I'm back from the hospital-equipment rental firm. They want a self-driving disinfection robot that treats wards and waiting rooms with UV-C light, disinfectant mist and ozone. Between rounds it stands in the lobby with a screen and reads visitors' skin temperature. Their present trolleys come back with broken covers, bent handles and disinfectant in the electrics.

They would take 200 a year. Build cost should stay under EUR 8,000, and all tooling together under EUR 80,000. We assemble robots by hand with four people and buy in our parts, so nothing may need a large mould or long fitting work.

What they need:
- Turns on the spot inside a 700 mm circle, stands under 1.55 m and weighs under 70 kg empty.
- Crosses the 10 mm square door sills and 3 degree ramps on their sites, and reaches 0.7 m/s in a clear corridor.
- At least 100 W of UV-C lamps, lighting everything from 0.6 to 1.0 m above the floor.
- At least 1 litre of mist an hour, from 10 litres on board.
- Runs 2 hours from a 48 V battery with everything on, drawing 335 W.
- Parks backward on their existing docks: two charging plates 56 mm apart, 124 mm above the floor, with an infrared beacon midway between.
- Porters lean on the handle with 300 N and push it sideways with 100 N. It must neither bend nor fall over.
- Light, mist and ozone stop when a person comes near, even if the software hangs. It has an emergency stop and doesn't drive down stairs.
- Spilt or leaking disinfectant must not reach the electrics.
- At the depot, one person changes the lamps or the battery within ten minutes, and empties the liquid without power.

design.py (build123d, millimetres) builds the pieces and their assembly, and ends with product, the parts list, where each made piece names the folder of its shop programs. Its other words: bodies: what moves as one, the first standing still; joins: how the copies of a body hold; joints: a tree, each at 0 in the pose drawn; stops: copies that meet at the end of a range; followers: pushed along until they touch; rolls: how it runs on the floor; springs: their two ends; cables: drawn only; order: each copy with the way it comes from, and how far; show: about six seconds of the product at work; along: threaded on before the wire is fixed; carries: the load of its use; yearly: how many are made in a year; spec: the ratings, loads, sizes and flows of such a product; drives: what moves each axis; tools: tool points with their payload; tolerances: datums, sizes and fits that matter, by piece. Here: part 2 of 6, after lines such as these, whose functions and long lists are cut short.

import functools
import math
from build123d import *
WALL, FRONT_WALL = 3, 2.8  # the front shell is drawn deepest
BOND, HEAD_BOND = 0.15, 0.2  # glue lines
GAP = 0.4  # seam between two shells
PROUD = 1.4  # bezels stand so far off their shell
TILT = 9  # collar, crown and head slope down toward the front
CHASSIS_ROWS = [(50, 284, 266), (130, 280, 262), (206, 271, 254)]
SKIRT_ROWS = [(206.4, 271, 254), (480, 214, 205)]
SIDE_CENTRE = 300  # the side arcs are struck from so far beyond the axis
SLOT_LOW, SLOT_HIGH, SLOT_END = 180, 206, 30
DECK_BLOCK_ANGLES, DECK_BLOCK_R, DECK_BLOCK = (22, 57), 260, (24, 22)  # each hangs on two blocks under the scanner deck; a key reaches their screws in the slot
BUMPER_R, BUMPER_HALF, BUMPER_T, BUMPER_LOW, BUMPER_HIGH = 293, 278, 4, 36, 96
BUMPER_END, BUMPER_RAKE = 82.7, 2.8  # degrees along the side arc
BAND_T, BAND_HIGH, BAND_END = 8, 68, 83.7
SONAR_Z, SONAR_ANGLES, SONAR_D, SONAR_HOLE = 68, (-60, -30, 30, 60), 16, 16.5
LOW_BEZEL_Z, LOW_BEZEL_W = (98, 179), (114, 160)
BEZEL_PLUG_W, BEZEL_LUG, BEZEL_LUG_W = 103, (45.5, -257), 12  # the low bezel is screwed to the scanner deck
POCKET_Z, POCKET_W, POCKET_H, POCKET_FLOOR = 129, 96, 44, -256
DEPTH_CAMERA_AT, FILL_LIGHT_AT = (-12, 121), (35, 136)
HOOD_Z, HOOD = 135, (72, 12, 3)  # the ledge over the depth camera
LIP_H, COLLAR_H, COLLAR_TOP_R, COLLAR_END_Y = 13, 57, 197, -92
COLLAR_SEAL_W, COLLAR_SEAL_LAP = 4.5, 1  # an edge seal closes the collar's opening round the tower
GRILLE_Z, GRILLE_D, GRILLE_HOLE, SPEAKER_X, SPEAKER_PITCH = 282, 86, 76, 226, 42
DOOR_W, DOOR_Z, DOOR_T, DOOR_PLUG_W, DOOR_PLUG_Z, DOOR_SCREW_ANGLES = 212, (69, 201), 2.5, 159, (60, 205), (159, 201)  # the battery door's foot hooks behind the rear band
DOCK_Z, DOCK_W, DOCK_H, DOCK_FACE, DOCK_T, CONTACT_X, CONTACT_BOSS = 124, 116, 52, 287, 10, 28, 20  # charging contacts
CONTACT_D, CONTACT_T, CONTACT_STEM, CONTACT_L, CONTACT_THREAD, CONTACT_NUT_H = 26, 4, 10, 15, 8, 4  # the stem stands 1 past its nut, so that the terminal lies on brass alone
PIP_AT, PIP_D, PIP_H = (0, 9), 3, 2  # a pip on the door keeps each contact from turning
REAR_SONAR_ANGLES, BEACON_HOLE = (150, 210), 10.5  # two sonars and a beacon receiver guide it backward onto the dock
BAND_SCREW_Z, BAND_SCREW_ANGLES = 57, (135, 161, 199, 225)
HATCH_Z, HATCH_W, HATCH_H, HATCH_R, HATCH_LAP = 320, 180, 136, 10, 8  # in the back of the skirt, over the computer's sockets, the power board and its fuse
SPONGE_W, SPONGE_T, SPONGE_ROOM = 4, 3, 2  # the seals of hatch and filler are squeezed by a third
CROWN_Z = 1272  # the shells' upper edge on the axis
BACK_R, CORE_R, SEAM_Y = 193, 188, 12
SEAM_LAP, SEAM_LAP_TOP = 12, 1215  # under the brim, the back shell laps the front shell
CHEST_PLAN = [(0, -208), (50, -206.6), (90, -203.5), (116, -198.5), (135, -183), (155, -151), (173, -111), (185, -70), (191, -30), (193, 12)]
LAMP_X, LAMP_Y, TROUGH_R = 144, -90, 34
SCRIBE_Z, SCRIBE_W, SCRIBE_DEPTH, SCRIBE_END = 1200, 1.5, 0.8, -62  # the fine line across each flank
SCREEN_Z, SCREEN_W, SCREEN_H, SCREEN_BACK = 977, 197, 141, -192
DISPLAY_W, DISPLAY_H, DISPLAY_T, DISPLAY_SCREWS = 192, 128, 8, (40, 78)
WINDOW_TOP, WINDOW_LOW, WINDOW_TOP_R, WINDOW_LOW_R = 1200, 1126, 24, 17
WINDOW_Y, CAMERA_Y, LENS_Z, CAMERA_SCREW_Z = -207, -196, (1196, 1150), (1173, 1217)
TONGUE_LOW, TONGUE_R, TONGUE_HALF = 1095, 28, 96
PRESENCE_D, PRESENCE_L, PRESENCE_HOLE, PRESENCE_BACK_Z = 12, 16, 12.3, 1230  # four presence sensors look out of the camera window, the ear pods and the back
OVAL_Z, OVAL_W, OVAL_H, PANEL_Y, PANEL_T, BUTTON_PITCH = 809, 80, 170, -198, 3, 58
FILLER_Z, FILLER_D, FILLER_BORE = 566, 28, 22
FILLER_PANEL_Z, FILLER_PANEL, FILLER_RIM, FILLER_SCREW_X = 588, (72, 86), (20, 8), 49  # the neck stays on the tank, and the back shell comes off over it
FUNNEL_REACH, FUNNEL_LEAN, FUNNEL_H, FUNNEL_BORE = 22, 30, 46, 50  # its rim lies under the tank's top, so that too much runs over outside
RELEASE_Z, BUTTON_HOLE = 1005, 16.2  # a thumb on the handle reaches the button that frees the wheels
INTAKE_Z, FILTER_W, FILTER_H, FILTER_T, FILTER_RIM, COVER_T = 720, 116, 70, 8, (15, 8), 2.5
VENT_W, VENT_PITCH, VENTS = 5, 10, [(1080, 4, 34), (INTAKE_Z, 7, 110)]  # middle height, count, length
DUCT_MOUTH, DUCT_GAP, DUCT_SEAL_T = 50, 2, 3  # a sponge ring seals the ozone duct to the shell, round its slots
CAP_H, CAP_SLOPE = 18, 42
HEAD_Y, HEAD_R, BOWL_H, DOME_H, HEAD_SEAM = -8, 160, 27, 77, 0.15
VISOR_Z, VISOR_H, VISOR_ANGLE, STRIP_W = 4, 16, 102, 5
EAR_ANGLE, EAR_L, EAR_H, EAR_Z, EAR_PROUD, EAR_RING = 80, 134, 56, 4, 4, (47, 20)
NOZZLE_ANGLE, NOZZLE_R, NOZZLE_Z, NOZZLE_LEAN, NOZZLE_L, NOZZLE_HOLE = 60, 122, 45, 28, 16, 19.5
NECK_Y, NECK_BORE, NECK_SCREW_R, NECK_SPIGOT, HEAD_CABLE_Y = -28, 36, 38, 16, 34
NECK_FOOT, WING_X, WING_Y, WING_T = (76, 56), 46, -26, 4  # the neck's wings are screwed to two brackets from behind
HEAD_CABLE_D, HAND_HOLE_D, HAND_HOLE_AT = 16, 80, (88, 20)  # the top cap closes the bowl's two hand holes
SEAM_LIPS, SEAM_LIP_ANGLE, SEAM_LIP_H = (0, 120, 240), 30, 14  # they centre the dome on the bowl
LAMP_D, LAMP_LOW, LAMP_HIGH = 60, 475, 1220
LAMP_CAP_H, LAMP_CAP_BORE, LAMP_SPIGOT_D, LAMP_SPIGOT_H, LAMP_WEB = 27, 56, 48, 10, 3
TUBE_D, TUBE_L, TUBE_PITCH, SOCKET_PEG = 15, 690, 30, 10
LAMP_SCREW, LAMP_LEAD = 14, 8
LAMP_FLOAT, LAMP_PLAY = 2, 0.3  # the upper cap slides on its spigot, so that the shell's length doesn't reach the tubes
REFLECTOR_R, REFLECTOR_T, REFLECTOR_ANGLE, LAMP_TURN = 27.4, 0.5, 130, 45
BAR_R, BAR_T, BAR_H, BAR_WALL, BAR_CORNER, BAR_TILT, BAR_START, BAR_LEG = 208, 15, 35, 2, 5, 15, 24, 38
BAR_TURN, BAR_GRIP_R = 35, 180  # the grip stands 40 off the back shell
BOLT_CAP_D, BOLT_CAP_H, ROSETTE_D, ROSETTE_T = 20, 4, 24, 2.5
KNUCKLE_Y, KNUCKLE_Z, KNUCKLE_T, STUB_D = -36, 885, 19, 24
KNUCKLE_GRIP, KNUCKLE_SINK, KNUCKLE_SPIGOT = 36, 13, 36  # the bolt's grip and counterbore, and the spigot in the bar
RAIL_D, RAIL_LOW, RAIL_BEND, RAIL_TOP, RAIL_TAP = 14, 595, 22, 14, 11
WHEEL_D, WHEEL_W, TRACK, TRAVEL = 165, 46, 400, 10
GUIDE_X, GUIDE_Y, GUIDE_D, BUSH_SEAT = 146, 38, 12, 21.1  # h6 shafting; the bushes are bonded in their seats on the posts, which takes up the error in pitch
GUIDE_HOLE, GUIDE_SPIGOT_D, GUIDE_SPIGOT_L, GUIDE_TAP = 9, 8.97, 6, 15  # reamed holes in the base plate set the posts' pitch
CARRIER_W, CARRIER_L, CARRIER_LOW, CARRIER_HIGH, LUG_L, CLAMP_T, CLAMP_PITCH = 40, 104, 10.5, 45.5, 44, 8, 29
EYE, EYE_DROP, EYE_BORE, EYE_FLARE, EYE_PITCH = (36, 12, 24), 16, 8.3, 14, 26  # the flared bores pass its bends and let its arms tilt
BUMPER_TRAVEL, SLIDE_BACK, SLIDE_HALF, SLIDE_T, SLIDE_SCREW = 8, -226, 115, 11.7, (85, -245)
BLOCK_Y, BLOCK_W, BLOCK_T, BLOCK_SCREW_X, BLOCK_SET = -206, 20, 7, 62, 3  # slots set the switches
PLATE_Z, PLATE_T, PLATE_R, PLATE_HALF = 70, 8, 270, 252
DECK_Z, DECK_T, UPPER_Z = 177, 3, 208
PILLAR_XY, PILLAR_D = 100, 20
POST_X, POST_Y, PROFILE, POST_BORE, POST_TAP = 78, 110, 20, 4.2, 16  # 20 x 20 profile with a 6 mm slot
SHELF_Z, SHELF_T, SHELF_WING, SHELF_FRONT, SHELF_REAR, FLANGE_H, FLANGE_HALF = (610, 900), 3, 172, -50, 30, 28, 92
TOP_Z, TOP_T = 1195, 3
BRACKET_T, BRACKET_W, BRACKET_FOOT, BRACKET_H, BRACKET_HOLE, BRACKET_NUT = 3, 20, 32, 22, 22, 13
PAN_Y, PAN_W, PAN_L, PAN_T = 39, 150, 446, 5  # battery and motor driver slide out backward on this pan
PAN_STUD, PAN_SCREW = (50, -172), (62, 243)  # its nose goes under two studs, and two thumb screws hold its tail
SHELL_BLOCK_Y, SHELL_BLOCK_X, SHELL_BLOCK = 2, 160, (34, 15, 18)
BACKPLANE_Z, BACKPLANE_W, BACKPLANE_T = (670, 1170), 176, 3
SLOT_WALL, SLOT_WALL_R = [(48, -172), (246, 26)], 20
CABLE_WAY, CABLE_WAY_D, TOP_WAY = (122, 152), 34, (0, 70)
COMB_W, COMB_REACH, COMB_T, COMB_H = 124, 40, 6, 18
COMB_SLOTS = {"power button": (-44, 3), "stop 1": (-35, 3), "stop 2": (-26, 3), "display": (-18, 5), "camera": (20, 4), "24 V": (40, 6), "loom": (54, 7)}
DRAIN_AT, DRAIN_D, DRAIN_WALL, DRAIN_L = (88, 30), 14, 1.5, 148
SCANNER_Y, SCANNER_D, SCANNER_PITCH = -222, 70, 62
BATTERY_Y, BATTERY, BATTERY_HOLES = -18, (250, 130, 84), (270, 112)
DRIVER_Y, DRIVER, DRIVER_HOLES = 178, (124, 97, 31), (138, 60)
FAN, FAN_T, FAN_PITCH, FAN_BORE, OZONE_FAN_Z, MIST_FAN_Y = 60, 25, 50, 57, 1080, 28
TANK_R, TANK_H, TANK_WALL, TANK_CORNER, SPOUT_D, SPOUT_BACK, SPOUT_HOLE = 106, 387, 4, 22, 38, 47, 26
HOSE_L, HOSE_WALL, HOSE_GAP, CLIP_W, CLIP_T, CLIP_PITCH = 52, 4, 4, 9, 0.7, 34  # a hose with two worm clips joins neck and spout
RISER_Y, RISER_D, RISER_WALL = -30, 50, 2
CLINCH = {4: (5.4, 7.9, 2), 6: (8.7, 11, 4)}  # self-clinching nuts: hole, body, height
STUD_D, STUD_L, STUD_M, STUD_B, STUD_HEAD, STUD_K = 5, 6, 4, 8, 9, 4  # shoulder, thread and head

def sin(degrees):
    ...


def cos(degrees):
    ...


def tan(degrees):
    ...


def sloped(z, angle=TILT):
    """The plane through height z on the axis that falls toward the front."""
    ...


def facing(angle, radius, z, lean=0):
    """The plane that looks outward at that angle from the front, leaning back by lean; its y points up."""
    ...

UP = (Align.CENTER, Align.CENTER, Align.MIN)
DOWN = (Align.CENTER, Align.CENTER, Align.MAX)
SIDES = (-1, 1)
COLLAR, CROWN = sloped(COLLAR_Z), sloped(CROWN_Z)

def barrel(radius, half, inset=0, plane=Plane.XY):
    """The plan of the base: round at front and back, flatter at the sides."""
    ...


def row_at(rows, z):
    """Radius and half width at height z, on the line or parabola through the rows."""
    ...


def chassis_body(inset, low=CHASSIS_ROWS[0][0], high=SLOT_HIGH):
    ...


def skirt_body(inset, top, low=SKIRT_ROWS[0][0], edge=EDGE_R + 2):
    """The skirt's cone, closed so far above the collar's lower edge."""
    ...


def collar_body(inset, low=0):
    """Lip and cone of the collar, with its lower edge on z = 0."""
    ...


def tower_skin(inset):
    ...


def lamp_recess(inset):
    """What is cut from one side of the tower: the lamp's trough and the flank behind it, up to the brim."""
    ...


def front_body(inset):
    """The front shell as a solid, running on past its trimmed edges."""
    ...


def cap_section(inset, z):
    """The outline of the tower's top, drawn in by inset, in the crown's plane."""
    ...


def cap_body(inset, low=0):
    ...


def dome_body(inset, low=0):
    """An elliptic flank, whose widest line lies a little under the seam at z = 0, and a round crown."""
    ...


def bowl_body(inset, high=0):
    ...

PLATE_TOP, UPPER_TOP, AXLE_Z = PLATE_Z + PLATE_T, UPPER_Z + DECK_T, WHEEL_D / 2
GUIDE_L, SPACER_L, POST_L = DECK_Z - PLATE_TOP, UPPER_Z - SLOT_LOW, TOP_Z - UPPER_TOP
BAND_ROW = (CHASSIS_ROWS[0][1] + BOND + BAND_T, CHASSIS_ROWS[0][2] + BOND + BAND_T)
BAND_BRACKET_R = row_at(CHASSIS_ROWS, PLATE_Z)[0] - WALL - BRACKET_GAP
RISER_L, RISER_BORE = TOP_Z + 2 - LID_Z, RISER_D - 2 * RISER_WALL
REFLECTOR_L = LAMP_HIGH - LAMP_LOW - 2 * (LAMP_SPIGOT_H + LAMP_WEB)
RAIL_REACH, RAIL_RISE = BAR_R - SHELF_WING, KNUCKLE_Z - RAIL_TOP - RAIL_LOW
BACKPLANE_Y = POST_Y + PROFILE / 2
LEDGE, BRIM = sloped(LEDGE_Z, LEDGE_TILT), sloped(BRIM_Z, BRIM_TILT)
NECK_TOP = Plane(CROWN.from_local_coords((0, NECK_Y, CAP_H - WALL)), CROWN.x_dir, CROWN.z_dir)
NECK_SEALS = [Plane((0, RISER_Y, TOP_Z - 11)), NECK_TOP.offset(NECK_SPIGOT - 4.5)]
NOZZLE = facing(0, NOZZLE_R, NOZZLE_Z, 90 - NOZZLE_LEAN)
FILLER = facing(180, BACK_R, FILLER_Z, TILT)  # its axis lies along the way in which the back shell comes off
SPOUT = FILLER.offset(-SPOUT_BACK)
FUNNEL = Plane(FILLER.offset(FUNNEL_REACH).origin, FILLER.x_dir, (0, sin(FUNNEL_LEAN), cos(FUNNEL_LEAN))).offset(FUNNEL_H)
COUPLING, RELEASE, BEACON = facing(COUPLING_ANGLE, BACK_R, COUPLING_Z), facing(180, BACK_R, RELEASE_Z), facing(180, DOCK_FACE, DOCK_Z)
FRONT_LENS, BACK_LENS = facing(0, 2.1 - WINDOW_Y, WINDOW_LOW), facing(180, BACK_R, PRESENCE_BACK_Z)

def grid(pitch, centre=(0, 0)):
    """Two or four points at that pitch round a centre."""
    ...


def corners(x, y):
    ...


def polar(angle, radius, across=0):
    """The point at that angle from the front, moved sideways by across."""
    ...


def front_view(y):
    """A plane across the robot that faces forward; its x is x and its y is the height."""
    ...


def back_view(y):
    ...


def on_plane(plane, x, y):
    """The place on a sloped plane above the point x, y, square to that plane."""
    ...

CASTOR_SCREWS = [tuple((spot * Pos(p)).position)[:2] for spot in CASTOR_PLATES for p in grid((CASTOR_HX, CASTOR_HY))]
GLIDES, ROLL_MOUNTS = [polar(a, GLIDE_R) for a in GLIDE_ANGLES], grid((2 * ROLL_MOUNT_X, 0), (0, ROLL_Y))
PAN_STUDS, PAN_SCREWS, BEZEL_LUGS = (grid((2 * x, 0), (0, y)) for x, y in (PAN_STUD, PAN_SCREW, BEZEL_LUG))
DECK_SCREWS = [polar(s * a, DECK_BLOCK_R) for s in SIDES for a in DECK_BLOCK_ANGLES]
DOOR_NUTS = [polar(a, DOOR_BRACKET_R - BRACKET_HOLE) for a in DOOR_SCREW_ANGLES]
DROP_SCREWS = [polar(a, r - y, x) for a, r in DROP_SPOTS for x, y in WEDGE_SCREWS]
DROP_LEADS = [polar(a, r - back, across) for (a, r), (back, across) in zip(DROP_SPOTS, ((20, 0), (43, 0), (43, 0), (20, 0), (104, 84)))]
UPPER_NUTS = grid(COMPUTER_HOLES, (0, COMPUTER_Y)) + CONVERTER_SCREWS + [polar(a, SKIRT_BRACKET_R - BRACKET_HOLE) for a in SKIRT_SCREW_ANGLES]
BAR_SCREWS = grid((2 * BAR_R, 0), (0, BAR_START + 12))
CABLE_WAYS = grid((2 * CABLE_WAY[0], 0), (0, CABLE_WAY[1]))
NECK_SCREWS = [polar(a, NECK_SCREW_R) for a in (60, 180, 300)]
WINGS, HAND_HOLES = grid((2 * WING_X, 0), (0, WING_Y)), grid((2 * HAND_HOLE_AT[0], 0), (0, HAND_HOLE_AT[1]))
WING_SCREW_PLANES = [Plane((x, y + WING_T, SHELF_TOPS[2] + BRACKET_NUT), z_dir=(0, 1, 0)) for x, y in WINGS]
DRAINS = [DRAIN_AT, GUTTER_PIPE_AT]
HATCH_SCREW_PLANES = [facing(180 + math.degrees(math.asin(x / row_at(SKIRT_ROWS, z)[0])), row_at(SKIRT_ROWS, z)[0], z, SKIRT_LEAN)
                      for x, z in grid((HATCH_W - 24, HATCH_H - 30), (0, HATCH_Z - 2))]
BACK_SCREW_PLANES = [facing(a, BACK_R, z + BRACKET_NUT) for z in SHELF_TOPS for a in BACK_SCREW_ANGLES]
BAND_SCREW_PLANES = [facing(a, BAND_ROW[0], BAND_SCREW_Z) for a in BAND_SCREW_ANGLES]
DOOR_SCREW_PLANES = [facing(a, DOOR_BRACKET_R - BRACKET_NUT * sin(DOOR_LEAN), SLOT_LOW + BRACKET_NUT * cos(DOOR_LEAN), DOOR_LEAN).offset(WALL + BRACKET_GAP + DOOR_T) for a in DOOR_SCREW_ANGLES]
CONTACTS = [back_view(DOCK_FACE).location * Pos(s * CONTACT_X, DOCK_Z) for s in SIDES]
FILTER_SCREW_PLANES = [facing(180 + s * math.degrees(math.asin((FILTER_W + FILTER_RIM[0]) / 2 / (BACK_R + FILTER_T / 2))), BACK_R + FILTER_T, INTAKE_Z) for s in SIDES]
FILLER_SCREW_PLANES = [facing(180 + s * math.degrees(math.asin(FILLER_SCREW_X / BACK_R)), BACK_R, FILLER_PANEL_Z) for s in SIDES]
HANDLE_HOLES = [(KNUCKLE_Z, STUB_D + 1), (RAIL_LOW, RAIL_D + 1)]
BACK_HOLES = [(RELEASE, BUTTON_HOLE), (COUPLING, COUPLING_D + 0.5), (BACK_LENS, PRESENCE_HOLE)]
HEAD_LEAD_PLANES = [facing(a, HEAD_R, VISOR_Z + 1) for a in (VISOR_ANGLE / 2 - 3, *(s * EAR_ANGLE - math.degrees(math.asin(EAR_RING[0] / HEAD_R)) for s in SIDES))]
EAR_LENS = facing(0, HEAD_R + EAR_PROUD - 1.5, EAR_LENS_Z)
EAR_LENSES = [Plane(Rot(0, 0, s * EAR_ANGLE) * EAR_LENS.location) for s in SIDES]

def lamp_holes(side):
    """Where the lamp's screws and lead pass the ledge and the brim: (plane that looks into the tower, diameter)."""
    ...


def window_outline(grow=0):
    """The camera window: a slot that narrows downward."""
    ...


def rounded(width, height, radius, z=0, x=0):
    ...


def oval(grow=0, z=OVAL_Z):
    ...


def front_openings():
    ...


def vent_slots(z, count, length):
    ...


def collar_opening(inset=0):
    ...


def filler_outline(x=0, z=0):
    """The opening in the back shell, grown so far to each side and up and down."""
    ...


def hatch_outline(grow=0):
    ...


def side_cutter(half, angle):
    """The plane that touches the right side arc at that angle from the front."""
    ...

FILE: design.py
def hatch_ring(grow):
    """The seal under the hatch's edge, or its groove."""
    floor = WALL + BOND + SPONGE_ROOM
    with BuildPart() as ring:
        extrude(hatch_outline(grow - 0.5).cut(hatch_outline(-grow - 0.5 - SPONGE_W)), 40, both=True)
        add(skirt_body(floor - SPONGE_T, LIP_H - 2 * WALL), mode=Mode.INTERSECT)
        add(skirt_body(floor, LIP_H - 3 * WALL), mode=Mode.SUBTRACT)
    return ring.part


def make_hatch_seal():
    return hatch_ring(0)


def make_hatch_frame():
    with BuildPart() as frame:
        extrude(hatch_outline(HATCH_LAP).cut(hatch_outline(-HATCH_LAP)), 40, both=True)
        add(skirt_body(2.5 * WALL, LIP_H - 3 * WALL), mode=Mode.SUBTRACT)
        with Locations(*HATCH_SCREW_PLANES):
            Cylinder(12 / 2, WALL + 9, align=DOWN)
        add(skirt_body(WALL + BOND, LIP_H - 2 * WALL - BOND), mode=Mode.INTERSECT)
        add(hatch_ring(0.2), mode=Mode.SUBTRACT)
        with Locations(*HATCH_SCREW_PLANES):
            Cylinder(5 / 2, 30, mode=Mode.SUBTRACT)
    return frame.part


def make_collar():
    with BuildPart() as collar:
        add(collar_body(0))
        add(collar_body(WALL, -1), mode=Mode.SUBTRACT)
        extrude(collar_opening(), 100, both=True, mode=Mode.SUBTRACT)
    return collar.part


def make_collar_seal():
    with BuildPart() as seal:
        extrude(collar_opening().cut(collar_opening(COLLAR_SEAL_W)), 100, both=True)
        add(collar_body(-COLLAR_SEAL_LAP), mode=Mode.INTERSECT)
        add(collar_body(WALL, -1), mode=Mode.SUBTRACT)
        add(COLLAR.to_local_coords(front_body(COLLAR_SEAL_LAP).split(front_view(SEAM_Y + GAP))), mode=Mode.SUBTRACT)  # as it lies against the front shell
    return seal.part


def make_front_shell():
    with BuildPart() as shell:
        add(front_body(0))
        add(front_body(FRONT_WALL), mode=Mode.SUBTRACT)
        split(bisect_by=Plane.XZ.offset(-SEAM_Y))
        split(bisect_by=COLLAR.offset(LIP_H - 2))
        split(bisect_by=CROWN.offset(-GAP), keep=Keep.BOTTOM)
        extrude([front_view(-185) * f for f in front_openings()], 40, dir=(0, -1, 0), mode=Mode.SUBTRACT)
        for z, d in HANDLE_HOLES:
            with Locations((0, KNUCKLE_Y, z)):
                Cylinder(d / 2, 500, rotation=(0, 90, 0), mode=Mode.SUBTRACT)
        for plane, d in lamp_holes(-1) + lamp_holes(1):
            with Locations(plane):
                Cylinder(d / 2, 2 * WALL + 3, mode=Mode.SUBTRACT)
        with BuildPart(mode=Mode.SUBTRACT):
            with Locations(on_plane(sloped(SCRIBE_Z), 0, SCRIBE_END)):
                Box(500, 80, SCRIBE_W, align=(Align.CENTER, Align.MIN, Align.CENTER))
            Cylinder(CORE_R - SCRIBE_DEPTH, CROWN_Z, align=UP, mode=Mode.SUBTRACT)
    return shell.part


@functools.cache
def back_body(inset):
    """The back shell as a solid, running on past its trimmed edges with draft."""
    r, draft = BACK_R - inset, 2.5
    edge = Vector(r * cos(draft), r * sin(draft))
    tail = edge + Vector(sin(draft), -cos(draft)) * 260
    with BuildPart() as body:
        with BuildSketch(Plane.XY.offset(380)):
            with BuildLine():
                ThreePointArc(edge, (0, r), (-edge.X, edge.Y))
                Polyline((-edge.X, edge.Y), (-tail.X, tail.Y), tail, edge)
            make_face()
        extrude(amount=1000, dir=(0, 0, 1))
    return body.part


def make_back_shell():
    with BuildPart() as shell:
        add(back_body(0))
        add(back_body(WALL), mode=Mode.SUBTRACT)
        split(bisect_by=Plane.XZ.offset(SEAM_LAP - SEAM_Y), keep=Keep.BOTTOM)
        with Locations((0, SEAM_Y + GAP, SEAM_LAP_TOP)):
            Box(500, 40, 300, align=(Align.CENTER, Align.MAX, Align.MIN), mode=Mode.SUBTRACT)
        split(bisect_by=COLLAR.offset(COLLAR_H + GAP))
        split(bisect_by=CROWN.offset(-GAP), keep=Keep.BOTTOM)
        extrude([front_view(150) * slot for row in VENTS for slot in vent_slots(*row)], 60, dir=(0, 1, 0), mode=Mode.SUBTRACT)
        extrude(front_view(150) * filler_outline(), 60, dir=(0, 1, 0), mode=Mode.SUBTRACT)
        for plane, d in BACK_HOLES:
            with Locations(plane):
                Cylinder(d / 2, 20, mode=Mode.SUBTRACT)
        with Locations(*BACK_SCREW_PLANES, *FILLER_SCREW_PLANES):
            Cylinder(4.5 / 2, 20, mode=Mode.SUBTRACT)
    return shell.part


def neck_holes(y):
    """The passage, its screws and the cable's hole in cap and bowl, whose origin lies at y."""
    return [((0, NECK_Y - y), RISER_D + 2 * HEAD_BOND), ((0, HEAD_CABLE_Y - y), HEAD_CABLE_D), *(((u, NECK_Y - y + v), 4.5) for u, v in NECK_SCREWS)]


def make_top_cap():
    with BuildPart() as cap:
        add(cap_body(0))
        add(cap_body(WALL, -1), mode=Mode.SUBTRACT)
        extrude(cap_section(0.25, -1), 2 * CAP_H, dir=(0, 0, 1), mode=Mode.INTERSECT)  # the rim's edge is broken
        for spot, d in neck_holes(0):
            with Locations(spot):
                Cylinder(d / 2, 3 * CAP_H, mode=Mode.SUBTRACT)
    return cap.part


def make_head_bowl():
    with BuildPart() as bowl:
        add(bowl_body(0, -HEAD_SEAM / 2))
        add(bowl_body(WALL, 1), mode=Mode.SUBTRACT)
        for spot, d in neck_holes(HEAD_Y) + [(spot, HAND_HOLE_D) for spot in HAND_HOLES]:
            with Locations(spot):
                Cylinder(d / 2, 3 * BOWL_H, mode=Mode.SUBTRACT)
    return bowl.part


def make_head_dome():
    with BuildPart() as dome:
        add(dome_body(0, HEAD_SEAM / 2))
        add(dome_body(WALL, -1), mode=Mode.SUBTRACT)
        with Locations(*[facing(s * NOZZLE_ANGLE, NOZZLE_R, NOZZLE_Z, 90 - NOZZLE_LEAN) for s in SIDES]):
            Cylinder(NOZZLE_HOLE / 2, 20, mode=Mode.SUBTRACT)
        with Locations(*HEAD_LEAD_PLANES):
            Cylinder(4 / 2, 14, mode=Mode.SUBTRACT)
        with Locations(*EAR_LENSES):
            Cylinder(PRESENCE_HOLE / 2, 24, mode=Mode.SUBTRACT)
    return dome.part


def make_seam_lip():
    with BuildPart() as lip:
        add([dome_body(WALL + HEAD_BOND / 2), bowl_body(WALL + HEAD_BOND / 2)])
        add(arc_strip(HEAD_R - 8, 8, SEAM_LIP_H, SEAM_LIP_ANGLE), mode=Mode.INTERSECT)
    return lip.part


def make_bumper():
    end, rake = side_cutter(BUMPER_HALF, BUMPER_END), (BUMPER_HALF + SIDE_CENTRE) * math.radians(BUMPER_RAKE)
    with BuildPart() as bumper:
        extrude(barrel(BUMPER_R, BUMPER_HALF, 0, Plane.XY.offset(BUMPER_LOW)), BUMPER_HIGH - BUMPER_LOW, dir=(0, 0, 1))
        extrude(barrel(BUMPER_R, BUMPER_HALF, BUMPER_T), 200, dir=(0, 0, 1), mode=Mode.SUBTRACT)
        split(bisect_by=Plane.XZ)
        with BuildPart(mode=Mode.SUBTRACT):  # raked ends
            with BuildSketch(end):
                Polygon((0, 0), (120, 0), (120, BUMPER_HIGH), (-rake, BUMPER_HIGH), (0, BAND_HIGH), align=None)
            extrude(amount=30, both=True)
            mirror(about=Plane.YZ)
        with Locations(*[facing(a, BUMPER_R, SONAR_Z) for a in SONAR_ANGLES]):
            Cylinder(SONAR_D / 2 + 0.2, 20, mode=Mode.SUBTRACT)
        with Locations(facing(0, BUMPER_R, SONAR_Z)):
            Cylinder(5.5 / 2, 20, mode=Mode.SUBTRACT)
    return bumper.part


def make_rear_band():
    with BuildPart() as band:
        extrude(barrel(*BAND_ROW, 0, Plane.XY.offset(BUMPER_LOW)), BAND_HIGH - BUMPER_LOW, dir=(0, 0, 1))
        extrude(barrel(*BAND_ROW, BAND_T), 200, dir=(0, 0, 1), mode=Mode.SUBTRACT)
        split(bisect_by=Plane.XZ.offset(100), keep=Keep.BOTTOM)
        with BuildPart(mode=Mode.SUBTRACT):
            with Locations(side_cutter(BAND_ROW[1], BAND_END)):
                Box(80, 200, 60, align=(Align.MAX, Align.CENTER, Align.CENTER))
            mirror(about=Plane.YZ)
        with Locations(*BAND_SCREW_PLANES):
            Cylinder(4.5 / 2, 30, mode=Mode.SUBTRACT)
    return band.part


def make_slot_wall():
    with BuildPart() as wall:
        with BuildSketch():
            with BuildLine():
                FilletPolyline(*[(-x, y) for x, y in SLOT_WALL[::-1]], *SLOT_WALL, radius=SLOT_WALL_R)
            trace(line_width=WALL)
        extrude(amount=SPACER_L - GAP)
    return wall.part


# Bezels, trim and small fittings

def make_low_bezel():
    (low, high), (narrow, wide) = LOW_BEZEL_Z, LOW_BEZEL_W
    with BuildPart() as bezel:
        with BuildSketch(front_view(-240)):
            with BuildLine():
                Polyline((wide / 2 - 6, high - 12), (narrow / 2, low), (-narrow / 2, low), (6 - wide / 2, high - 12))
                RadiusArc((6 - wide / 2, high - 12), (-wide / 2 - 6, high), -18)
                Line((-wide / 2 - 6, high), (wide / 2 + 6, high))
                RadiusArc((wide / 2 + 6, high), (wide / 2 - 6, high - 12), -18)
            make_face()
        extrude(amount=60, dir=(0, -1, 0))
        add(chassis_body(-BOND), mode=Mode.SUBTRACT)
        with Locations((0, -250, low)):
            Box(BEZEL_PLUG_W, 50, high - low, align=(Align.CENTER, Align.MAX, Align.MIN))
        add(chassis_body(WALL), mode=Mode.SUBTRACT)
        with Locations(*[(x, y + BEZEL_LUG_W / 2, DECK_Z) for x, y in BEZEL_LUGS]):
            Box(BEZEL_LUG_W - 1, 30, DECK_Z - POCKET_Z - POCKET_H / 2 + 5, align=(Align.CENTER, Align.MAX, Align.MAX))
        with Locations(*[(x, y, DECK_Z) for x, y in BEZEL_LUGS]):
            Cylinder(5 / 2, 8, align=DOWN, mode=Mode.SUBTRACT)
        extrude(front_view(POCKET_FLOOR + WALL) * rounded(POCKET_W + 5, POCKET_H + 5, 6, POCKET_Z), 50, dir=(0, -1, 0))
        add(chassis_body(-PROUD), mode=Mode.INTERSECT)
        extrude(front_view(POCKET_FLOOR) * rounded(POCKET_W, POCKET_H, 4, POCKET_Z), 50, dir=(0, -1, 0), mode=Mode.SUBTRACT)
        with Locations((-POCKET_W / 2, POCKET_FLOOR, HOOD_Z)):
            Box(*HOOD, align=(Align.MIN, Align.MAX, Align.MIN))
        x, z = DEPTH_CAMERA_AT
        for spot, d in (((x - 22, z), 3.4), ((x + 22, z), 3.4), ((x, z), 9), (FILL_LIGHT_AT, 10.3)):
            with Locations(front_view(POCKET_FLOOR)):
                with Locations(spot):
                    Cylinder(d / 2, 10, mode=Mode.SUBTRACT)
    return bezel.part


def chassis_patch(width, heights, radius, outer, inner):
    """A panel on the back of the chassis, between two depths under its skin."""
    with BuildPart() as patch:
        extrude(back_view(220) * rounded(width, heights[1] - heights[0], radius, sum(heights) / 2), 80, dir=(0, 1, 0))
        add(chassis_body(outer), mode=Mode.INTERSECT)
        add(chassis_body(inner), mode=Mode.SUBTRACT)
    return patch.part


def make_battery_door():
    rim = 10
    with BuildPart() as door:
        extrude(front_view(DOCK_FACE) * rounded(DOCK_W, DOCK_H, 14, DOCK_Z), 20, dir=(0, -1, 0))
        add(chassis_body(-1), mode=Mode.SUBTRACT)
        add([chassis_patch(DOOR_W, DOOR_Z, 6, -DOOR_T, -0.02), chassis_patch(DOOR_PLUG_W, DOOR_PLUG_Z, 2, -0.1, WALL)])
        add(chassis_patch(DOOR_PLUG_W - 2 * rim, (DOOR_Z[0] + rim, DOOR_Z[1] - rim), 6, 0.5, 2 * WALL), mode=Mode.SUBTRACT)
        with Locations(*CONTACTS):
            Cylinder(CONTACT_BOSS / 2, DOCK_T, align=DOWN)
            Cylinder(CONTACT_STEM / 2 + 0.2, 30, mode=Mode.SUBTRACT)
            with Locations(PIP_AT):
                Cylinder(PIP_D / 2 - 0.2, PIP_H - 0.3, align=UP)
        with Locations(BEACON):
            Cylinder(BEACON_HOLE / 2, 30, mode=Mode.SUBTRACT)
        with Locations(*DOOR_SCREW_PLANES):
            Cylinder(4.5 / 2, 10, mode=Mode.SUBTRACT)
    return door.part


def make_deck_block():
    """Its origin lies on the robot's axis, on the floor."""
    with BuildPart() as block:
        with Locations((0, 7 - DECK_BLOCK_R, DECK_Z)):
            Box(DECK_BLOCK[0], 30, DECK_BLOCK[1], align=(Align.CENTER, Align.MAX, Align.MAX))
        chamfer(block.edges().filter_by(Axis.X).group_by(Axis.Y)[-1].sort_by(Axis.Z)[0], 10)
        add(chassis_body(WALL + 0.1), mode=Mode.INTERSECT)
        with Locations((0, -DECK_BLOCK_R, DECK_Z)):
            Cylinder(5 / 2, 8, align=DOWN, mode=Mode.SUBTRACT)
    return block.part


def make_speaker_grille():
    top, side = LIP_H - WALL - BOND, Plane((SPEAKER_X, 0, GRILLE_Z), (0, 1, 0), (1, 0, 0))
    with BuildPart() as face:
        with Locations(side):
            Cylinder(GRILLE_D / 2 - 8, 40, align=UP)
        add(skirt_body(-0.4, top), mode=Mode.SUBTRACT)
    with BuildPart() as room:
        with Locations(side):
            Cylinder(25, 40, align=UP)
        add(skirt_body(1.4, top), mode=Mode.INTERSECT)
    with BuildPart() as grille:
        with Locations(side):
            Cylinder(GRILLE_D / 2, 40, align=UP)
        add(skirt_body(-BOND, top), mode=Mode.SUBTRACT)
        with Locations(side):
            Cylinder(GRILLE_HOLE / 2 - 0.4, 40, align=UP)
        add(skirt_body(-PROUD - 0.6, top), mode=Mode.INTERSECT)
        add([face.part, room.part], mode=Mode.SUBTRACT)
        with BuildSketch(side):
            for ring in range(4):
                with PolarLocations(7 * ring, max(1, 6 * ring)):
                    Circle(1)
        extrude(amount=40, mode=Mode.SUBTRACT)
        with Locations(side):
            with GridLocations(SPEAKER_PITCH, SPEAKER_PITCH, 2, 2):
                Cylinder(2.3 / 2, 8, align=UP, mode=Mode.SUBTRACT)
    return grille.part

def make_camera_bezel():
    top = CROWN_Z + CHEST_PLAN[0][1] * tan(TILT) - 1
    neck = (TONGUE_R + 7, WINDOW_TOP - 12)
    with BuildPart() as bezel:
        with BuildSketch(front_view(-190)):
            with BuildLine() as edge:
                ThreePointArc((0, TONGUE_LOW), (TONGUE_R * sin(45), TONGUE_LOW + TONGUE_R * (1 - cos(45))), (TONGUE_R, TONGUE_LOW + TONGUE_R))
                flank = Line((TONGUE_R, TONGUE_LOW + TONGUE_R), neck)
                TangentArc(neck, (TONGUE_HALF, top - 3), tangent=flank % 1)
                Polyline((TONGUE_HALF, top - 3), (TONGUE_HALF, top), (0, top))
                mirror(edge.line, about=Plane.YZ)
            make_face()
        extrude(amount=30, dir=(0, -1, 0))
        add(tower_skin(-BOND), mode=Mode.SUBTRACT)
        extrude(front_view(CAMERA_Y) * window_outline(3), 30, dir=(0, -1, 0))
        add(tower_skin(-PROUD), mode=Mode.INTERSECT)
        extrude(front_view(WINDOW_Y) * window_outline(0.3), 10, dir=(0, -1, 0), mode=Mode.SUBTRACT)
        with Locations(*[(0, WINDOW_Y, z) for z in LENS_Z]):
            Cylinder(19 / 2, 40, rotation=(90, 0, 0), mode=Mode.SUBTRACT)
        with Locations(*[(0, CAMERA_Y, z) for z in CAMERA_SCREW_Z]):
            Cylinder(2.3 / 2, 17, rotation=(90, 0, 0), mode=Mode.SUBTRACT)
        with Locations(FRONT_LENS):
            Cylinder(PRESENCE_HOLE / 2 + 0.3, 40, mode=Mode.SUBTRACT)
    return bezel.part


def make_camera_window():
    with BuildPart() as window:
        extrude(window_outline(), 2, dir=(0, 0, 1))
        with Locations((0, LENS_Z[0])):  # acrylic is opaque to the thermal camera, whose own germanium lens looks through here
            Cylinder(14 / 2, 6, mode=Mode.SUBTRACT)
        with Locations((0, WINDOW_LOW)):
            Cylinder(PRESENCE_HOLE / 2, 6, mode=Mode.SUBTRACT)
    return window.part


def make_screen_bezel():
    with BuildPart() as bezel:
        extrude(front_view(SCREEN_BACK) * rounded(SCREEN_W - 12, SCREEN_H + 26, 6, SCREEN_Z), 30, dir=(0, -1, 0))
        add(tower_skin(FRONT_WALL + BOND), mode=Mode.INTERSECT)
        extrude(front_view(SCREEN_BACK) * oval(7.5), 30, dir=(0, -1, 0), mode=Mode.SUBTRACT)
        extrude(front_view(SCREEN_BACK) * rounded(SCREEN_W, SCREEN_H, 5, SCREEN_Z), 30, dir=(0, -1, 0))
        add(tower_skin(-0.3), mode=Mode.INTERSECT)
        extrude(front_view(SCREEN_BACK) * rounded(DISPLAY_W + 0.8, DISPLAY_H + 0.8, 1, SCREEN_Z), DISPLAY_T + 0.2, dir=(0, -1, 0), mode=Mode.SUBTRACT)
        extrude(front_view(SCREEN_BACK) * rounded(DISPLAY_W - 6, DISPLAY_H - 10, 2, SCREEN_Z - 2), 30, dir=(0, -1, 0), mode=Mode.SUBTRACT)
        with Locations(*[(x, SCREEN_BACK, SCREEN_Z + z) for x, z in corners(*DISPLAY_SCREWS)]):
            Cylinder(2.3 / 2, 18, rotation=(90, 0, 0), mode=Mode.SUBTRACT)
    return bezel.part


def make_button_well():
    back = PANEL_Y + PANEL_T + 2
    with BuildPart() as well:
        extrude(front_view(back) * oval(7), 30, dir=(0, -1, 0))
        add(tower_skin(FRONT_WALL + BOND), mode=Mode.INTERSECT)
        extrude(front_view(back) * oval(), 30, dir=(0, -1, 0))
        add(tower_skin(-0.3), mode=Mode.INTERSECT)
        extrude(front_view(back - 2) * oval(-2), 30, dir=(0, -1, 0), mode=Mode.SUBTRACT)
        extrude(front_view(back) * oval(-7), 30, dir=(0, -1, 0), mode=Mode.SUBTRACT)
    return well.part


def make_button_panel():
    with BuildPart() as panel:
        extrude(oval(-2.3, 0), PANEL_T, dir=(0, 0, -1))
        extrude(oval(-9, 0).cut(oval(-13.4, 0)), 1.5, dir=(0, 0, -1), mode=Mode.SUBTRACT)  # groove for the light strip
        with GridLocations(0, BUTTON_PITCH, 1, 3):
            Cylinder(BUTTON_HOLE / 2, 10, mode=Mode.SUBTRACT)
        with Locations((OVAL_W / 2 - 11.2, 20)):
            Cylinder(4 / 2, 10, mode=Mode.SUBTRACT)
    return panel.part


def make_visor():
    low, high = VISOR_Z - VISOR_H / 2, VISOR_Z + VISOR_H / 2
    with BuildPart() as visor:
        with BuildSketch(Plane((0, 0, 0), (*polar(-VISOR_ANGLE / 2, 1), 0), (*polar(-VISOR_ANGLE / 2 - 90, 1), 0))):
            Polygon((HEAD_R - 6, low), (HEAD_R + 2, low), (HEAD_R + 3, low + 2), (HEAD_R + 3, high - 4), (HEAD_R, high), (HEAD_R - 6, high), align=None)
        revolve(axis=Axis.Z, revolution_arc=VISOR_ANGLE)
        add([dome_body(-HEAD_BOND), bowl_body(-HEAD_BOND)], mode=Mode.SUBTRACT)
        add(arc_strip(HEAD_R + 1.4, 3, STRIP_W + 0.4, VISOR_ANGLE - 3, VISOR_Z), mode=Mode.SUBTRACT)
        with Locations(HEAD_LEAD_PLANES[0]):
            Cylinder(4 / 2, 14, mode=Mode.SUBTRACT)
    return visor.part


def arc_strip(radius, thick, high, angle, z=0):
    """A bar bent round the z axis, centred on the front."""
    with BuildPart() as strip:
        with BuildSketch(Plane((0, 0, z), (*polar(-angle / 2, 1), 0), (*polar(-angle / 2 - 90, 1), 0))):
            with Locations((radius + thick / 2, 0)):
                Rectangle(thick, high)
        revolve(axis=Axis.Z, revolution_arc=angle)
    return strip.part


@functools.cache
def ear_face(proud):
    with BuildPart() as body:
        with BuildSketch(Plane.XZ):
            Ellipse(HEAD_R + proud, 110 + proud)
            Rectangle(200, 100, align=(Align.MIN, Align.CENTER), mode=Mode.INTERSECT)
        revolve(axis=Axis.Z)
    return body.part


def ear_ring(width, low, high):
    with BuildPart() as ring:
        with BuildSketch(front_view(-120)):
            with Locations((0, EAR_Z)):
                Ellipse(*(r + width / 2 for r in EAR_RING))
                Ellipse(*(r - width / 2 for r in EAR_RING), mode=Mode.SUBTRACT)
        extrude(amount=60)
        add(ear_face(high), mode=Mode.INTERSECT)
        add(ear_face(low), mode=Mode.SUBTRACT)
    return ring.part


def make_ear_pod():
    with BuildPart() as pod:
        with BuildSketch(front_view(-110)):
            with Locations((0, EAR_Z)):
                Ellipse(EAR_L / 2, EAR_H / 2)
        extrude(amount=70)
        add(ear_face(EAR_PROUD), mode=Mode.INTERSECT)
        add([dome_body(-HEAD_BOND), bowl_body(-HEAD_BOND), ear_ring(STRIP_W + 0.4, EAR_PROUD - 2, EAR_PROUD + 2)], mode=Mode.SUBTRACT)
        with Locations(facing(-math.degrees(math.asin(EAR_RING[0] / HEAD_R)), HEAD_R, VISOR_Z + 1)):
            Cylinder(4 / 2, 14, mode=Mode.SUBTRACT)
        with Locations(EAR_LENS):
            Cylinder(PRESENCE_HOLE / 2, 14, mode=Mode.SUBTRACT)
            Cylinder(PRESENCE_D / 2 + 1.8, 4, align=UP, mode=Mode.SUBTRACT)
    return pod.part


def make_nozzle():
    with BuildPart() as nozzle:
        with Locations(NOZZLE.offset(-6)):
            Cone(21, 11, NOZZLE_L + 6, align=UP)
        fillet(nozzle.edges().filter_by(GeomType.CIRCLE).sort_by(SortBy.RADIUS)[0], 1.5)
        add(dome_body(-HEAD_BOND), mode=Mode.SUBTRACT)
        with Locations(NOZZLE.offset(3)):
            Cylinder(18.7 / 2, 21, align=DOWN)
            Cylinder(15 / 2, 60, mode=Mode.SUBTRACT)
    return nozzle.part


def neck_flange():
    with BuildSketch() as flange:
        Circle(RISER_D / 2 + 3)
        with Locations(*NECK_SCREWS):
            Circle(7)
        make_hull()
    return flange.sketch


def make_mist_manifold():
    y, floor, spigot = NECK_Y - HEAD_Y, WALL - BOWL_H, 2 * WALL - 1  # the spigot centres bowl and cap
    mouths = [facing(s * NOZZLE_ANGLE, NOZZLE_R, NOZZLE_Z, 90 - NOZZLE_LEAN) for s in SIDES]
    paths = []
    for s, mouth in zip(SIDES, mouths):
        with BuildLine() as path:
            FilletPolyline((s * 15, y - 6, -2), mouth.offset(-42).origin, mouth.offset(-6).origin, radius=20)
        paths.append(path.wire())
    with BuildPart() as manifold:
        with Locations((0, y, floor - spigot)):
            Cylinder(RISER_D / 2, 39 + spigot, align=UP)
        fillet(manifold.edges().filter_by(GeomType.CIRCLE).sort_by(Axis.Z)[-1], 3)
        extrude(Pos(0, y, floor) * neck_flange(), 4)
        with Locations((0, y, floor)):
            with Locations(*NECK_SCREWS):
                Cylinder(11 / 2, 8, align=UP)
        for d, mode in ((23, Mode.ADD), (19, Mode.SUBTRACT)):
            for path in paths:
                with BuildSketch(Plane(path @ 0, z_dir=path % 0)):
                    Circle(d / 2)
                sweep(path=path, mode=mode)
        with Locations((0, y, floor - spigot)):
            Cylinder(RISER_BORE / 2, 37 + spigot, align=UP, mode=Mode.SUBTRACT)
            Cone(RISER_BORE / 2 + 0.8, RISER_BORE / 2 - 0.2, 2, align=UP, mode=Mode.SUBTRACT)  # lead-in for the O-ring
        with Locations((0, y, floor)):
            with Locations(*NECK_SCREWS):
                Cylinder(5 / 2, 8, align=UP, mode=Mode.SUBTRACT)
    return manifold.part


def make_head_neck():
    foot = Plane((0, RISER_Y, TOP_Z + TOP_T))
    with BuildPart() as neck:
        with Locations(foot.offset(-24)):
            Cylinder(RISER_BORE / 2 - 0.3, NECK_TOP.origin.Z - foot.origin.Z + 30, align=UP)
        chamfer(neck.edges().filter_by(GeomType.CIRCLE).sort_by(Axis.Z)[0], 1)
        split(bisect_by=NECK_TOP.offset(-1), keep=Keep.BOTTOM)
        extrude(NECK_TOP * neck_flange(), -WING_T)
        with BuildSketch(foot):
            SlotOverall(*NECK_FOOT, rotation=90)
        extrude(amount=WING_T)
        with BuildSketch(Plane((0, WING_Y, foot.origin.Z), (-1, 0, 0), (0, 1, 0))):  # wings
            tip = WING_X + BRACKET_W / 2
            Polygon((-tip, 0), (tip, 0), (tip, BRACKET_H), (NECK_BORE / 2, 3 * BRACKET_H), (-NECK_BORE / 2, 3 * BRACKET_H), (-tip, BRACKET_H), align=None)
        extrude(amount=WING_T)
        split(bisect_by=NECK_TOP, keep=Keep.BOTTOM)
        with Locations(foot):
            Cylinder(NECK_BORE / 2, 300, mode=Mode.SUBTRACT)
        with BuildSketch(NECK_TOP):  # the spigot passes cap and bowl and ends in the manifold
            Circle(RISER_BORE / 2 - 0.3)
            Circle(NECK_BORE / 2 + 0.5, mode=Mode.SUBTRACT)
        extrude(amount=NECK_SPIGOT)
        chamfer(neck.faces().sort_by(Axis.Z)[-1].outer_wire().edges(), 1)
        with BuildPart(mode=Mode.SUBTRACT):  # grooves for O-rings 42 x 2.5
            with Locations(*NECK_SEALS):
                Cylinder(RISER_BORE / 2, 3.4)
                Cylinder(42 / 2, 3.4, mode=Mode.SUBTRACT)
        with Locations(NECK_TOP):
            with Locations(*NECK_SCREWS):
                Cylinder(4.5 / 2, 15, mode=Mode.SUBTRACT)
        with Locations(*WING_SCREW_PLANES):
            Cylinder(5 / 2, 15, mode=Mode.SUBTRACT)
    return neck.part


def make_ozone_duct():
    with BuildPart() as duct:
        extrude(rounded(FAN, FAN, 4), 3)
        Cylinder(FAN / 2, BACK_R - BACKPLANE_Y, align=UP)
        with Locations((0, 0, -BACKPLANE_Y - BACKPLANE_T)):
            Cylinder(BACK_R - WALL - DUCT_GAP, 200, rotation=(90, 0, 0), mode=Mode.INTERSECT)
        Cone(FAN_BORE / 2 - 0.5, DUCT_MOUTH / 2, BACK_R - WALL - BACKPLANE_Y - BACKPLANE_T, align=UP, mode=Mode.SUBTRACT)
        with GridLocations(FAN_PITCH, FAN_PITCH, 2, 2):
            Cylinder(4.5 / 2, 10, mode=Mode.SUBTRACT)
    return duct.part


def back_patch(outline, radius, thick):
    """An outline, seen from behind, wrapped round the back of the tower."""
    with BuildPart() as patch:
        extrude(back_view(150) * outline, 70, dir=(0, 1, 0))
        with Locations((0, 0, outline.center().Y)):
            Cylinder(radius + thick, 150, mode=Mode.INTERSECT)
            Cylinder(radius, 150, mode=Mode.SUBTRACT)
    return patch.part


def make_duct_seal():
    with BuildSketch() as outline:
        with Locations((0, OZONE_FAN_Z)):
            Circle(FAN / 2)
            Circle(DUCT_MOUTH / 2, mode=Mode.SUBTRACT)
    return back_patch(outline.face(), BACK_R - WALL - DUCT_GAP, DUCT_SEAL_T)


def filter_outline():
    return rounded(FILTER_W + 2 * FILTER_RIM[0], FILTER_H + 2 * FILTER_RIM[1], 10, INTAKE_Z)


def make_filter_frame():
    with BuildPart() as frame:
        add(back_patch(filter_outline().cut(rounded(FILTER_W, FILTER_H, 3, INTAKE_Z)), BACK_R + BOND, FILTER_T - BOND))
        with Locations(*FILTER_SCREW_PLANES):
            Cylinder(5 / 2, 3 * FILTER_T, mode=Mode.SUBTRACT)
    return frame.part


def make_filter_mat():
    return back_patch(rounded(FILTER_W, FILTER_H, 3, INTAKE_Z), BACK_R, FILTER_T)


def make_filter_cover():
    with BuildPart() as cover:
        add(back_patch(filter_outline(), BACK_R + FILTER_T, COVER_T))
        with BuildSketch(back_view(150)):
            with Locations((0, INTAKE_Z)):
                with GridLocations(VENT_PITCH, 0, FILTER_W // VENT_PITCH, 1):
                    SlotOverall(FILTER_H - 2, VENT_W, rotation=90)
        extrude(amount=70, mode=Mode.SUBTRACT)
        with Locations(*FILTER_SCREW_PLANES):
            Cylinder(4.5 / 2, 3 * COVER_T, mode=Mode.SUBTRACT)
    return cover.part


def make_filler_seal():
    return back_patch(filler_outline(SPONGE_W + 2, SPONGE_W + 2).cut(filler_outline(2, 2)), BACK_R - WALL - SPONGE_ROOM, SPONGE_T)


def make_filler_neck():
    """An upturned funnel on a panel that closes the back shell's opening from inside."""
    mouth, seat, flare = FUNNEL_BORE / 2, 12, 16
    start, flange = SPOUT.offset(HOSE_GAP), BACK_R - 2 * WALL - SPONGE_ROOM
    with BuildLine() as path:
        FilletPolyline(FILLER.offset(-3).origin, FILLER.offset(FUNNEL_REACH).origin, FUNNEL.offset(-seat - flare).origin, radius=20)
    with BuildPart() as neck:
        with Locations(*FILLER_SCREW_PLANES):
            Cylinder(11 / 2, WALL + 9, align=DOWN)
        Cylinder(BACK_R - WALL - 0.02, CROWN_Z, align=UP, mode=Mode.INTERSECT)
        add([back_patch(filler_outline(*FILLER_RIM), flange, WALL), back_patch(filler_outline(-GAP, -GAP), flange + 1, BACK_R - flange - 1)])
        add(back_patch(filler_outline(-WALL - 1, -WALL - 1), flange - 1, BACK_R - WALL - flange + 1), mode=Mode.SUBTRACT)
        with Locations(start):  # the hose's spigot
            r, length = SPOUT_D / 2, SPOUT_BACK - HOSE_GAP - 2
            add(revolved((0, 0), (r - 1, 0), (r, 1.5), (r, length - 3), (FILLER_D / 2 + 1, length), (0, length)))
        with BuildSketch(FILLER.offset(-3)):
            Circle(FILLER_D / 2)
        sweep(path=path.wire())
        with BuildSketch(FILLER.offset(-3)):
            Circle(FILLER_BORE / 2)
        sweep(path=path.wire(), mode=Mode.SUBTRACT)
        with Locations(start):
            add(revolved((0, 0), (r - 4, 0), (r - 4, length - 13), (FILLER_BORE / 2 + 0.2, length - 3), (FILLER_BORE / 2 - 0.2, length), (0, length)), mode=Mode.SUBTRACT)
        with Locations(*FILLER_SCREW_PLANES):
            Cylinder(5 / 2, 30, mode=Mode.SUBTRACT)
        with BuildSketch(Plane(FUNNEL.origin, FUNNEL.x_dir, -FUNNEL.y_dir)):  # drips fall from the hanging rim, clear of the shell
            Polygon((mouth, 0), (mouth, -seat), (FILLER_BORE / 2, -seat - flare), (FILLER_D / 2, -seat - flare), (mouth + WALL, -seat), (mouth + WALL, -2),
                    (mouth + 5, -2), (mouth + 5, -6), (mouth + 7, -6), (mouth + 7, 0), align=None)
        revolve(axis=Axis(FUNNEL.origin, FUNNEL.z_dir))
    return neck.part


def make_cable_comb():
    """Grips the long upright cables, so that they don't hang on their plugs. Its back lies on y = 0."""
    with BuildPart() as comb:
        Box(COMB_W, COMB_REACH + 6, COMB_T, align=(Align.CENTER, Align.MIN, Align.MIN))
        Box(COMB_W, 4, COMB_H, align=(Align.CENTER, Align.MIN, Align.MIN))
        with BuildSketch():
            for x, d in COMB_SLOTS.values():
                with Locations((x, COMB_REACH)):
                    Circle(d / 2 - 0.05)
                    Rectangle(0.7 * d, 8, align=(Align.CENTER, Align.MIN))
        extrude(amount=COMB_T, mode=Mode.SUBTRACT)
    return comb.part


def make_shell_block():
    length, width, height = SHELL_BLOCK
    with BuildPart() as block:
        with Locations((CORE_R - FRONT_WALL - SHELL_BLOCK_X, 0, 0)):
            Box(length, width, height, align=(Align.MAX, Align.CENTER, Align.MIN))
        chamfer(block.edges().filter_by(Axis.Y).group_by(Axis.X)[0].sort_by(Axis.Z)[-1], 7)
        Cylinder(5 / 2, 8, align=UP, mode=Mode.SUBTRACT)
    return block.part


# Lamp fittings: the origin lies on the lamp's axis, for foot and top on the floor

def lamp_end(low, high, spigot, play, plane, way):
    with BuildPart() as end:
        with Locations((0, 0, low)):
            Cylinder(LAMP_D / 2 + 0.5, high - low, align=UP)
        face = on_plane(plane, 0, LAMP_Y)
        split(bisect_by=Plane(face.origin - Vector(0, LAMP_Y), z_dir=face.z_dir * -way))
        with Locations((0, 0, spigot)):
            Cylinder(LAMP_SPIGOT_D / 2 - play, LAMP_SPIGOT_H - 0.5, align=UP if way < 0 else DOWN)
        for side in SIDES:
            for hole, d in lamp_holes(side)[3 * (way > 0):][:3]:
                with Locations(Plane(hole.origin - Vector(side * LAMP_X, LAMP_Y), z_dir=hole.z_dir)):
                    Cylinder(2.3 / 2 if d < 4 else d / 2, 29 if d < 4 else 80, mode=Mode.SUBTRACT)
    return end.part


def make_lamp_foot():
    with BuildPart() as foot:
        add(lamp_end(LAMP_LOW - 30, LAMP_LOW, LAMP_LOW, BOND, LEDGE.offset(0.2), -1))
        with BuildSketch(Pos(0, -LAMP_Y) * on_plane(LEDGE, 0, LAMP_Y).location):  # it stands on its rim and its middle
            Circle(LAMP_D / 2 - 2)
            Circle(LAMP_SCREW + 4, mode=Mode.SUBTRACT)
        extrude(amount=1.2, mode=Mode.SUBTRACT)
    return foot.part


def make_lamp_top():
    arch = Pos(-LAMP_X, -LAMP_Y, 0.9) * lamp_recess(-1)
    with BuildPart() as top:
        add(lamp_end(LAMP_HIGH + LAMP_FLOAT, LAMP_HIGH + 30, LAMP_HIGH + LAMP_FLOAT, LAMP_PLAY, BRIM.offset(-0.2), 1))
        add(arch, mode=Mode.INTERSECT)
        add(arch.mirror(Plane.YZ), mode=Mode.INTERSECT)
    return top.part


def make_lamp_cap():
    floor = LAMP_SPIGOT_H + LAMP_WEB
    with BuildPart() as cap:
        Cylinder(LAMP_D / 2, LAMP_CAP_H, align=UP)
        chamfer(cap.edges().filter_by(GeomType.CIRCLE), 0.3)
        Cylinder(LAMP_SPIGOT_D / 2, LAMP_SPIGOT_H, align=UP, mode=Mode.SUBTRACT)
        with Locations((0, 0, floor)):
            Cylinder(LAMP_CAP_BORE / 2, LAMP_CAP_H, align=UP, mode=Mode.SUBTRACT)
        Cylinder(16 / 2, 3 * floor, mode=Mode.SUBTRACT)
        with GridLocations(TUBE_PITCH, 0, 2, 1):
            Cylinder(SOCKET_PEG / 2, 3 * floor, mode=Mode.SUBTRACT)
    return cap.part


def make_reflector():
    with BuildPart() as reflector:
        add(arc_strip(REFLECTOR_R, REFLECTOR_T, REFLECTOR_L, REFLECTOR_ANGLE, REFLECTOR_L / 2))
    return reflector.part


# Handle

BAR_STRAIGHT = (BAR_R - BAR_GRIP_R) / tan(BAR_TURN)


def bar_path():
    with BuildLine() as path:
        run = Line((BAR_R, BAR_START), (BAR_R, BAR_START + BAR_LEG))
        for radius, angle, length in ((BAR_R, BAR_TURN, BAR_STRAIGHT), (BAR_GRIP_R, 180 - 2 * BAR_TURN, BAR_STRAIGHT), (BAR_R, BAR_TURN, BAR_LEG)):
            bend = JernArc(run @ 1, run % 1, radius, angle)
            run = Line(bend @ 1, bend @ 1 + (bend % 1) * length)
    return path.wire()


def make_handle_bar():
    with BuildPart() as bar:
        with BuildSketch(Plane((BAR_R, BAR_START, 0), (1, 0, 0), (0, -1, 0))):
            RectangleRounded(BAR_T, BAR_H, BAR_CORNER)
            RectangleRounded(BAR_T - 2 * BAR_WALL, BAR_H - 2 * BAR_WALL, BAR_CORNER - BAR_WALL, mode=Mode.SUBTRACT)
        sweep(path=bar_path())
        with Locations(*[(x, y, -BAR_H / 2) for x, y in BAR_SCREWS]):
            Cylinder(4.5 / 2, 8, mode=Mode.SUBTRACT)
    return bar.part


KNUCKLE_SIDE = Plane((0, 0, 0), (0, cos(BAR_TILT), sin(BAR_TILT)), (1, 0, 0))
KNUCKLE_SCREW = Plane(KNUCKLE_SIDE.from_local_coords((BAR_SCREWS[0][1], BAR_WALL + 0.25 - BAR_H / 2, 0)), z_dir=KNUCKLE_SIDE.y_dir)
KNUCKLE_SEAT, RAIL_BOSS = SHELF_WING + KNUCKLE_GRIP - BAR_R, 22


def knuckle_casting():
    """Joins bar and rail to the shelf; its origin is where the bolt crosses the bar's middle plane."""
    with BuildPart() as knuckle:
        with BuildSketch(KNUCKLE_SIDE) as side:
            with Locations((BAR_START - 0.2, 0)):
                Rectangle(BAR_START + 16, BAR_H + 2, align=(Align.MAX, Align.CENTER))
            fillet(side.vertices().group_by(Axis.X)[0], BAR_H / 2)
        extrude(amount=KNUCKLE_T / 2, both=True)
        fillet([e for e in knuckle.edges() if abs(e.center().X) > KNUCKLE_T / 2 - 0.1 and KNUCKLE_SIDE.to_local_coords(e.center()).X < BAR_START - 1], 5.5)
        with Locations((0, 0, -RAIL_TOP - RAIL_BOSS)):
            Cylinder(KNUCKLE_T / 2 - 0.2, RAIL_BOSS + 6, align=UP)
        Cylinder(STUB_D / 2, BAR_R - SHELF_WING, rotation=(0, -90, 0), align=UP)
        with BuildSketch(Plane(KNUCKLE_SIDE.from_local_coords((BAR_START - 1, 0, 0)), (1, 0, 0), KNUCKLE_SIDE.x_dir)):  # spigot
            RectangleRounded(BAR_T - 2 * BAR_WALL - 0.5, BAR_H - 2 * BAR_WALL - 0.5, BAR_CORNER - BAR_WALL)
        extrude(amount=KNUCKLE_SPIGOT + 1)
        with Locations((KNUCKLE_SEAT, 0, 0)):
            Cylinder(KNUCKLE_SINK / 2, 20, rotation=(0, 90, 0), align=UP, mode=Mode.SUBTRACT)
    return knuckle.part


def make_left_knuckle():
    with BuildPart() as knuckle:
        add(knuckle_casting())
        with Locations((0, 0, -RAIL_TOP)):
            Cylinder(RAIL_D / 2 + BOND, 30, align=DOWN, mode=Mode.SUBTRACT)
        Cylinder(6.6 / 2, 100, rotation=(0, 90, 0), mode=Mode.SUBTRACT)
        with Locations(KNUCKLE_SCREW):
            Cylinder(4 / 2, 10, align=UP, mode=Mode.SUBTRACT)
            Cylinder(3.3 / 2, 12, align=UP, mode=Mode.SUBTRACT)
    return knuckle.part


def make_right_knuckle():
    with BuildPart() as knuckle:
        add(make_left_knuckle())
        mirror(about=Plane.YZ, mode=Mode.REPLACE)
    return knuckle.part


def make_side_rail():
    """Its origin is the tapped end that seats on the lower shelf."""
    with BuildPart() as rail:
        with BuildLine(Plane.XZ) as path:
            FilletPolyline((0, 0), (RAIL_REACH, 0), (RAIL_REACH, RAIL_RISE), radius=RAIL_BEND)
        with BuildSketch(Plane.YZ):
            Circle(RAIL_D / 2)
        sweep(path=path.wire())
        for d, depth in ((6, RAIL_TAP), (5, RAIL_TAP + 3)):
            Cylinder(d / 2, depth, rotation=(0, 90, 0), align=UP, mode=Mode.SUBTRACT)
    return rail.part


def make_rail_rosette():
    """Its origin lies on the tower's axis, at the height of the rail's foot."""
    with BuildPart() as rosette:
        with Locations((0, KNUCKLE_Y)):
            Cylinder(ROSETTE_D / 2, BAR_R, rotation=(0, 90, 0), align=UP)
        Cylinder(CORE_R + ROSETTE_T, 2 * ROSETTE_D, mode=Mode.INTERSECT)
        fillet(rosette.faces().sort_by(Axis.X)[-1].edges(), 1.5)
        Cylinder(CORE_R + BOND, 2 * ROSETTE_D, mode=Mode.SUBTRACT)
        with Locations((0, KNUCKLE_Y)):
            Cylinder(RAIL_D / 2 + 0.5, BAR_R, rotation=(0, 90, 0), align=UP, mode=Mode.SUBTRACT)
    return rosette.part


# Plates: holes are listed by diameter; 3, 4, 5 and 6 are tapped

def plate(outline, thick, holes):
    with BuildPart() as part:
        extrude(outline, thick, dir=(0, 0, 1))
        for d, spots in holes:
            with Locations(*spots):
                Cylinder(d / 2, 3 * thick, mode=Mode.SUBTRACT)
    return part.part


def make_base_plate():
    with BuildSketch() as outline:
        add(barrel(PLATE_R, PLATE_HALF))
        for s in SIDES:
            with Locations((s * TRACK / 2, 0)):
                RectangleRounded(WHEEL_W + 10, WHEEL_D + 14, 10, mode=Mode.SUBTRACT)
            with Locations((s * GUIDE_X, 0)):
                RectangleRounded(84, LUG_L + 6, 6, mode=Mode.SUBTRACT)
    return plate(outline.sketch, PLATE_T, [
        (6, CASTOR_SCREWS + grid((2 * SLIDE_SCREW[0], 0), (0, SLIDE_SCREW[1])) + PAN_SCREWS + GLIDES), (3, DROP_SCREWS),
        (4, PAN_STUDS + [p for mount in ROLL_MOUNTS for p in grid((0, EYE_PITCH), mount)]),
        (4, grid((2 * BLOCK_SCREW_X, 0), (0, BLOCK_Y)) + [polar(a, BAND_BRACKET_R - BRACKET_HOLE) for a in BAND_SCREW_ANGLES]),
        (GUIDE_HOLE, corners(GUIDE_X, GUIDE_Y)), (9, corners(PILLAR_XY, PILLAR_XY)), (DRAIN_D + 2, DRAINS), (8, DROP_LEADS)])


def make_battery_pan():
    reach, half = PAN_STUD[1] - PAN_Y + PAN_L / 2, STUD_D / 2 + 0.3
    with BuildSketch() as outline:
        add(rounded(PAN_W, PAN_L, 10, PAN_Y))
        with Locations(*PAN_STUDS):  # open slots with a lead-in
            Circle(half, mode=Mode.SUBTRACT)
            Polygon((half, 0), (-half, 0), (-half, -5), (-9, -reach), (9, -reach), (half, -5), align=None, mode=Mode.SUBTRACT)
        with Locations((0, PAN_SCREW[1])):  # finger grip
            SlotOverall(70, 20, mode=Mode.SUBTRACT)
    return plate(outline.sketch, PAN_T, [(6.6, PAN_SCREWS), (5, grid(BATTERY_HOLES[::-1], (0, BATTERY_Y))), (4, grid(DRIVER_HOLES, (0, DRIVER_Y)))])


def make_scanner_deck():
    return plate(barrel(*row_at(CHASSIS_ROWS, SLOT_LOW), WALL + 0.5), DECK_T, [
        (SCANNER_D + 2, [(0, SCANNER_Y)]), (3.4, grid((SCANNER_PITCH, SCANNER_PITCH), (0, SCANNER_Y))), (6.6, corners(GUIDE_X, GUIDE_Y)),
        (5.2, DECK_SCREWS), (4.5, BEZEL_LUGS), (CLINCH[4][0], DOOR_NUTS), (9, corners(PILLAR_XY, PILLAR_XY)), (CABLE_WAY_D, CABLE_WAYS), (DRAIN_D + 2, DRAINS)])


def make_upper_deck():
    return plate(barrel(*row_at(SKIRT_ROWS, UPPER_TOP), WALL + 0.5), DECK_T, [
        (CLINCH[4][0], UPPER_NUTS), (5.5, corners(POST_X, POST_Y)), (9, corners(PILLAR_XY, PILLAR_XY)),
        (CABLE_WAY_D, CABLE_WAYS), (DRAIN_D + 2, DRAINS), (120, [(0, 0)])])


def shelf_outline(half):
    """A shelf's web, from its right half."""
    with BuildSketch() as outline:
        Polygon(*half, *[(-x, y) for x, y in half[::-1]], align=None)
        fillet([v for v in outline.vertices() if v.Y > POST_Y or abs(v.Y) == POST_Y + 14 or (abs(v.X), v.Y) == (FLANGE_HALF + 8, SHELF_FRONT + 6)], 5)
    return outline.face()


SHELF_EDGE = POST_Y - PROFILE / 2 - 2 * SHELF_T  # where the bends of the front and back flanges begin

SHELF_SIDE = SHELF_WING - 2 * SHELF_T
SHELF_LOBE = [(146, 112), (112, 146)]
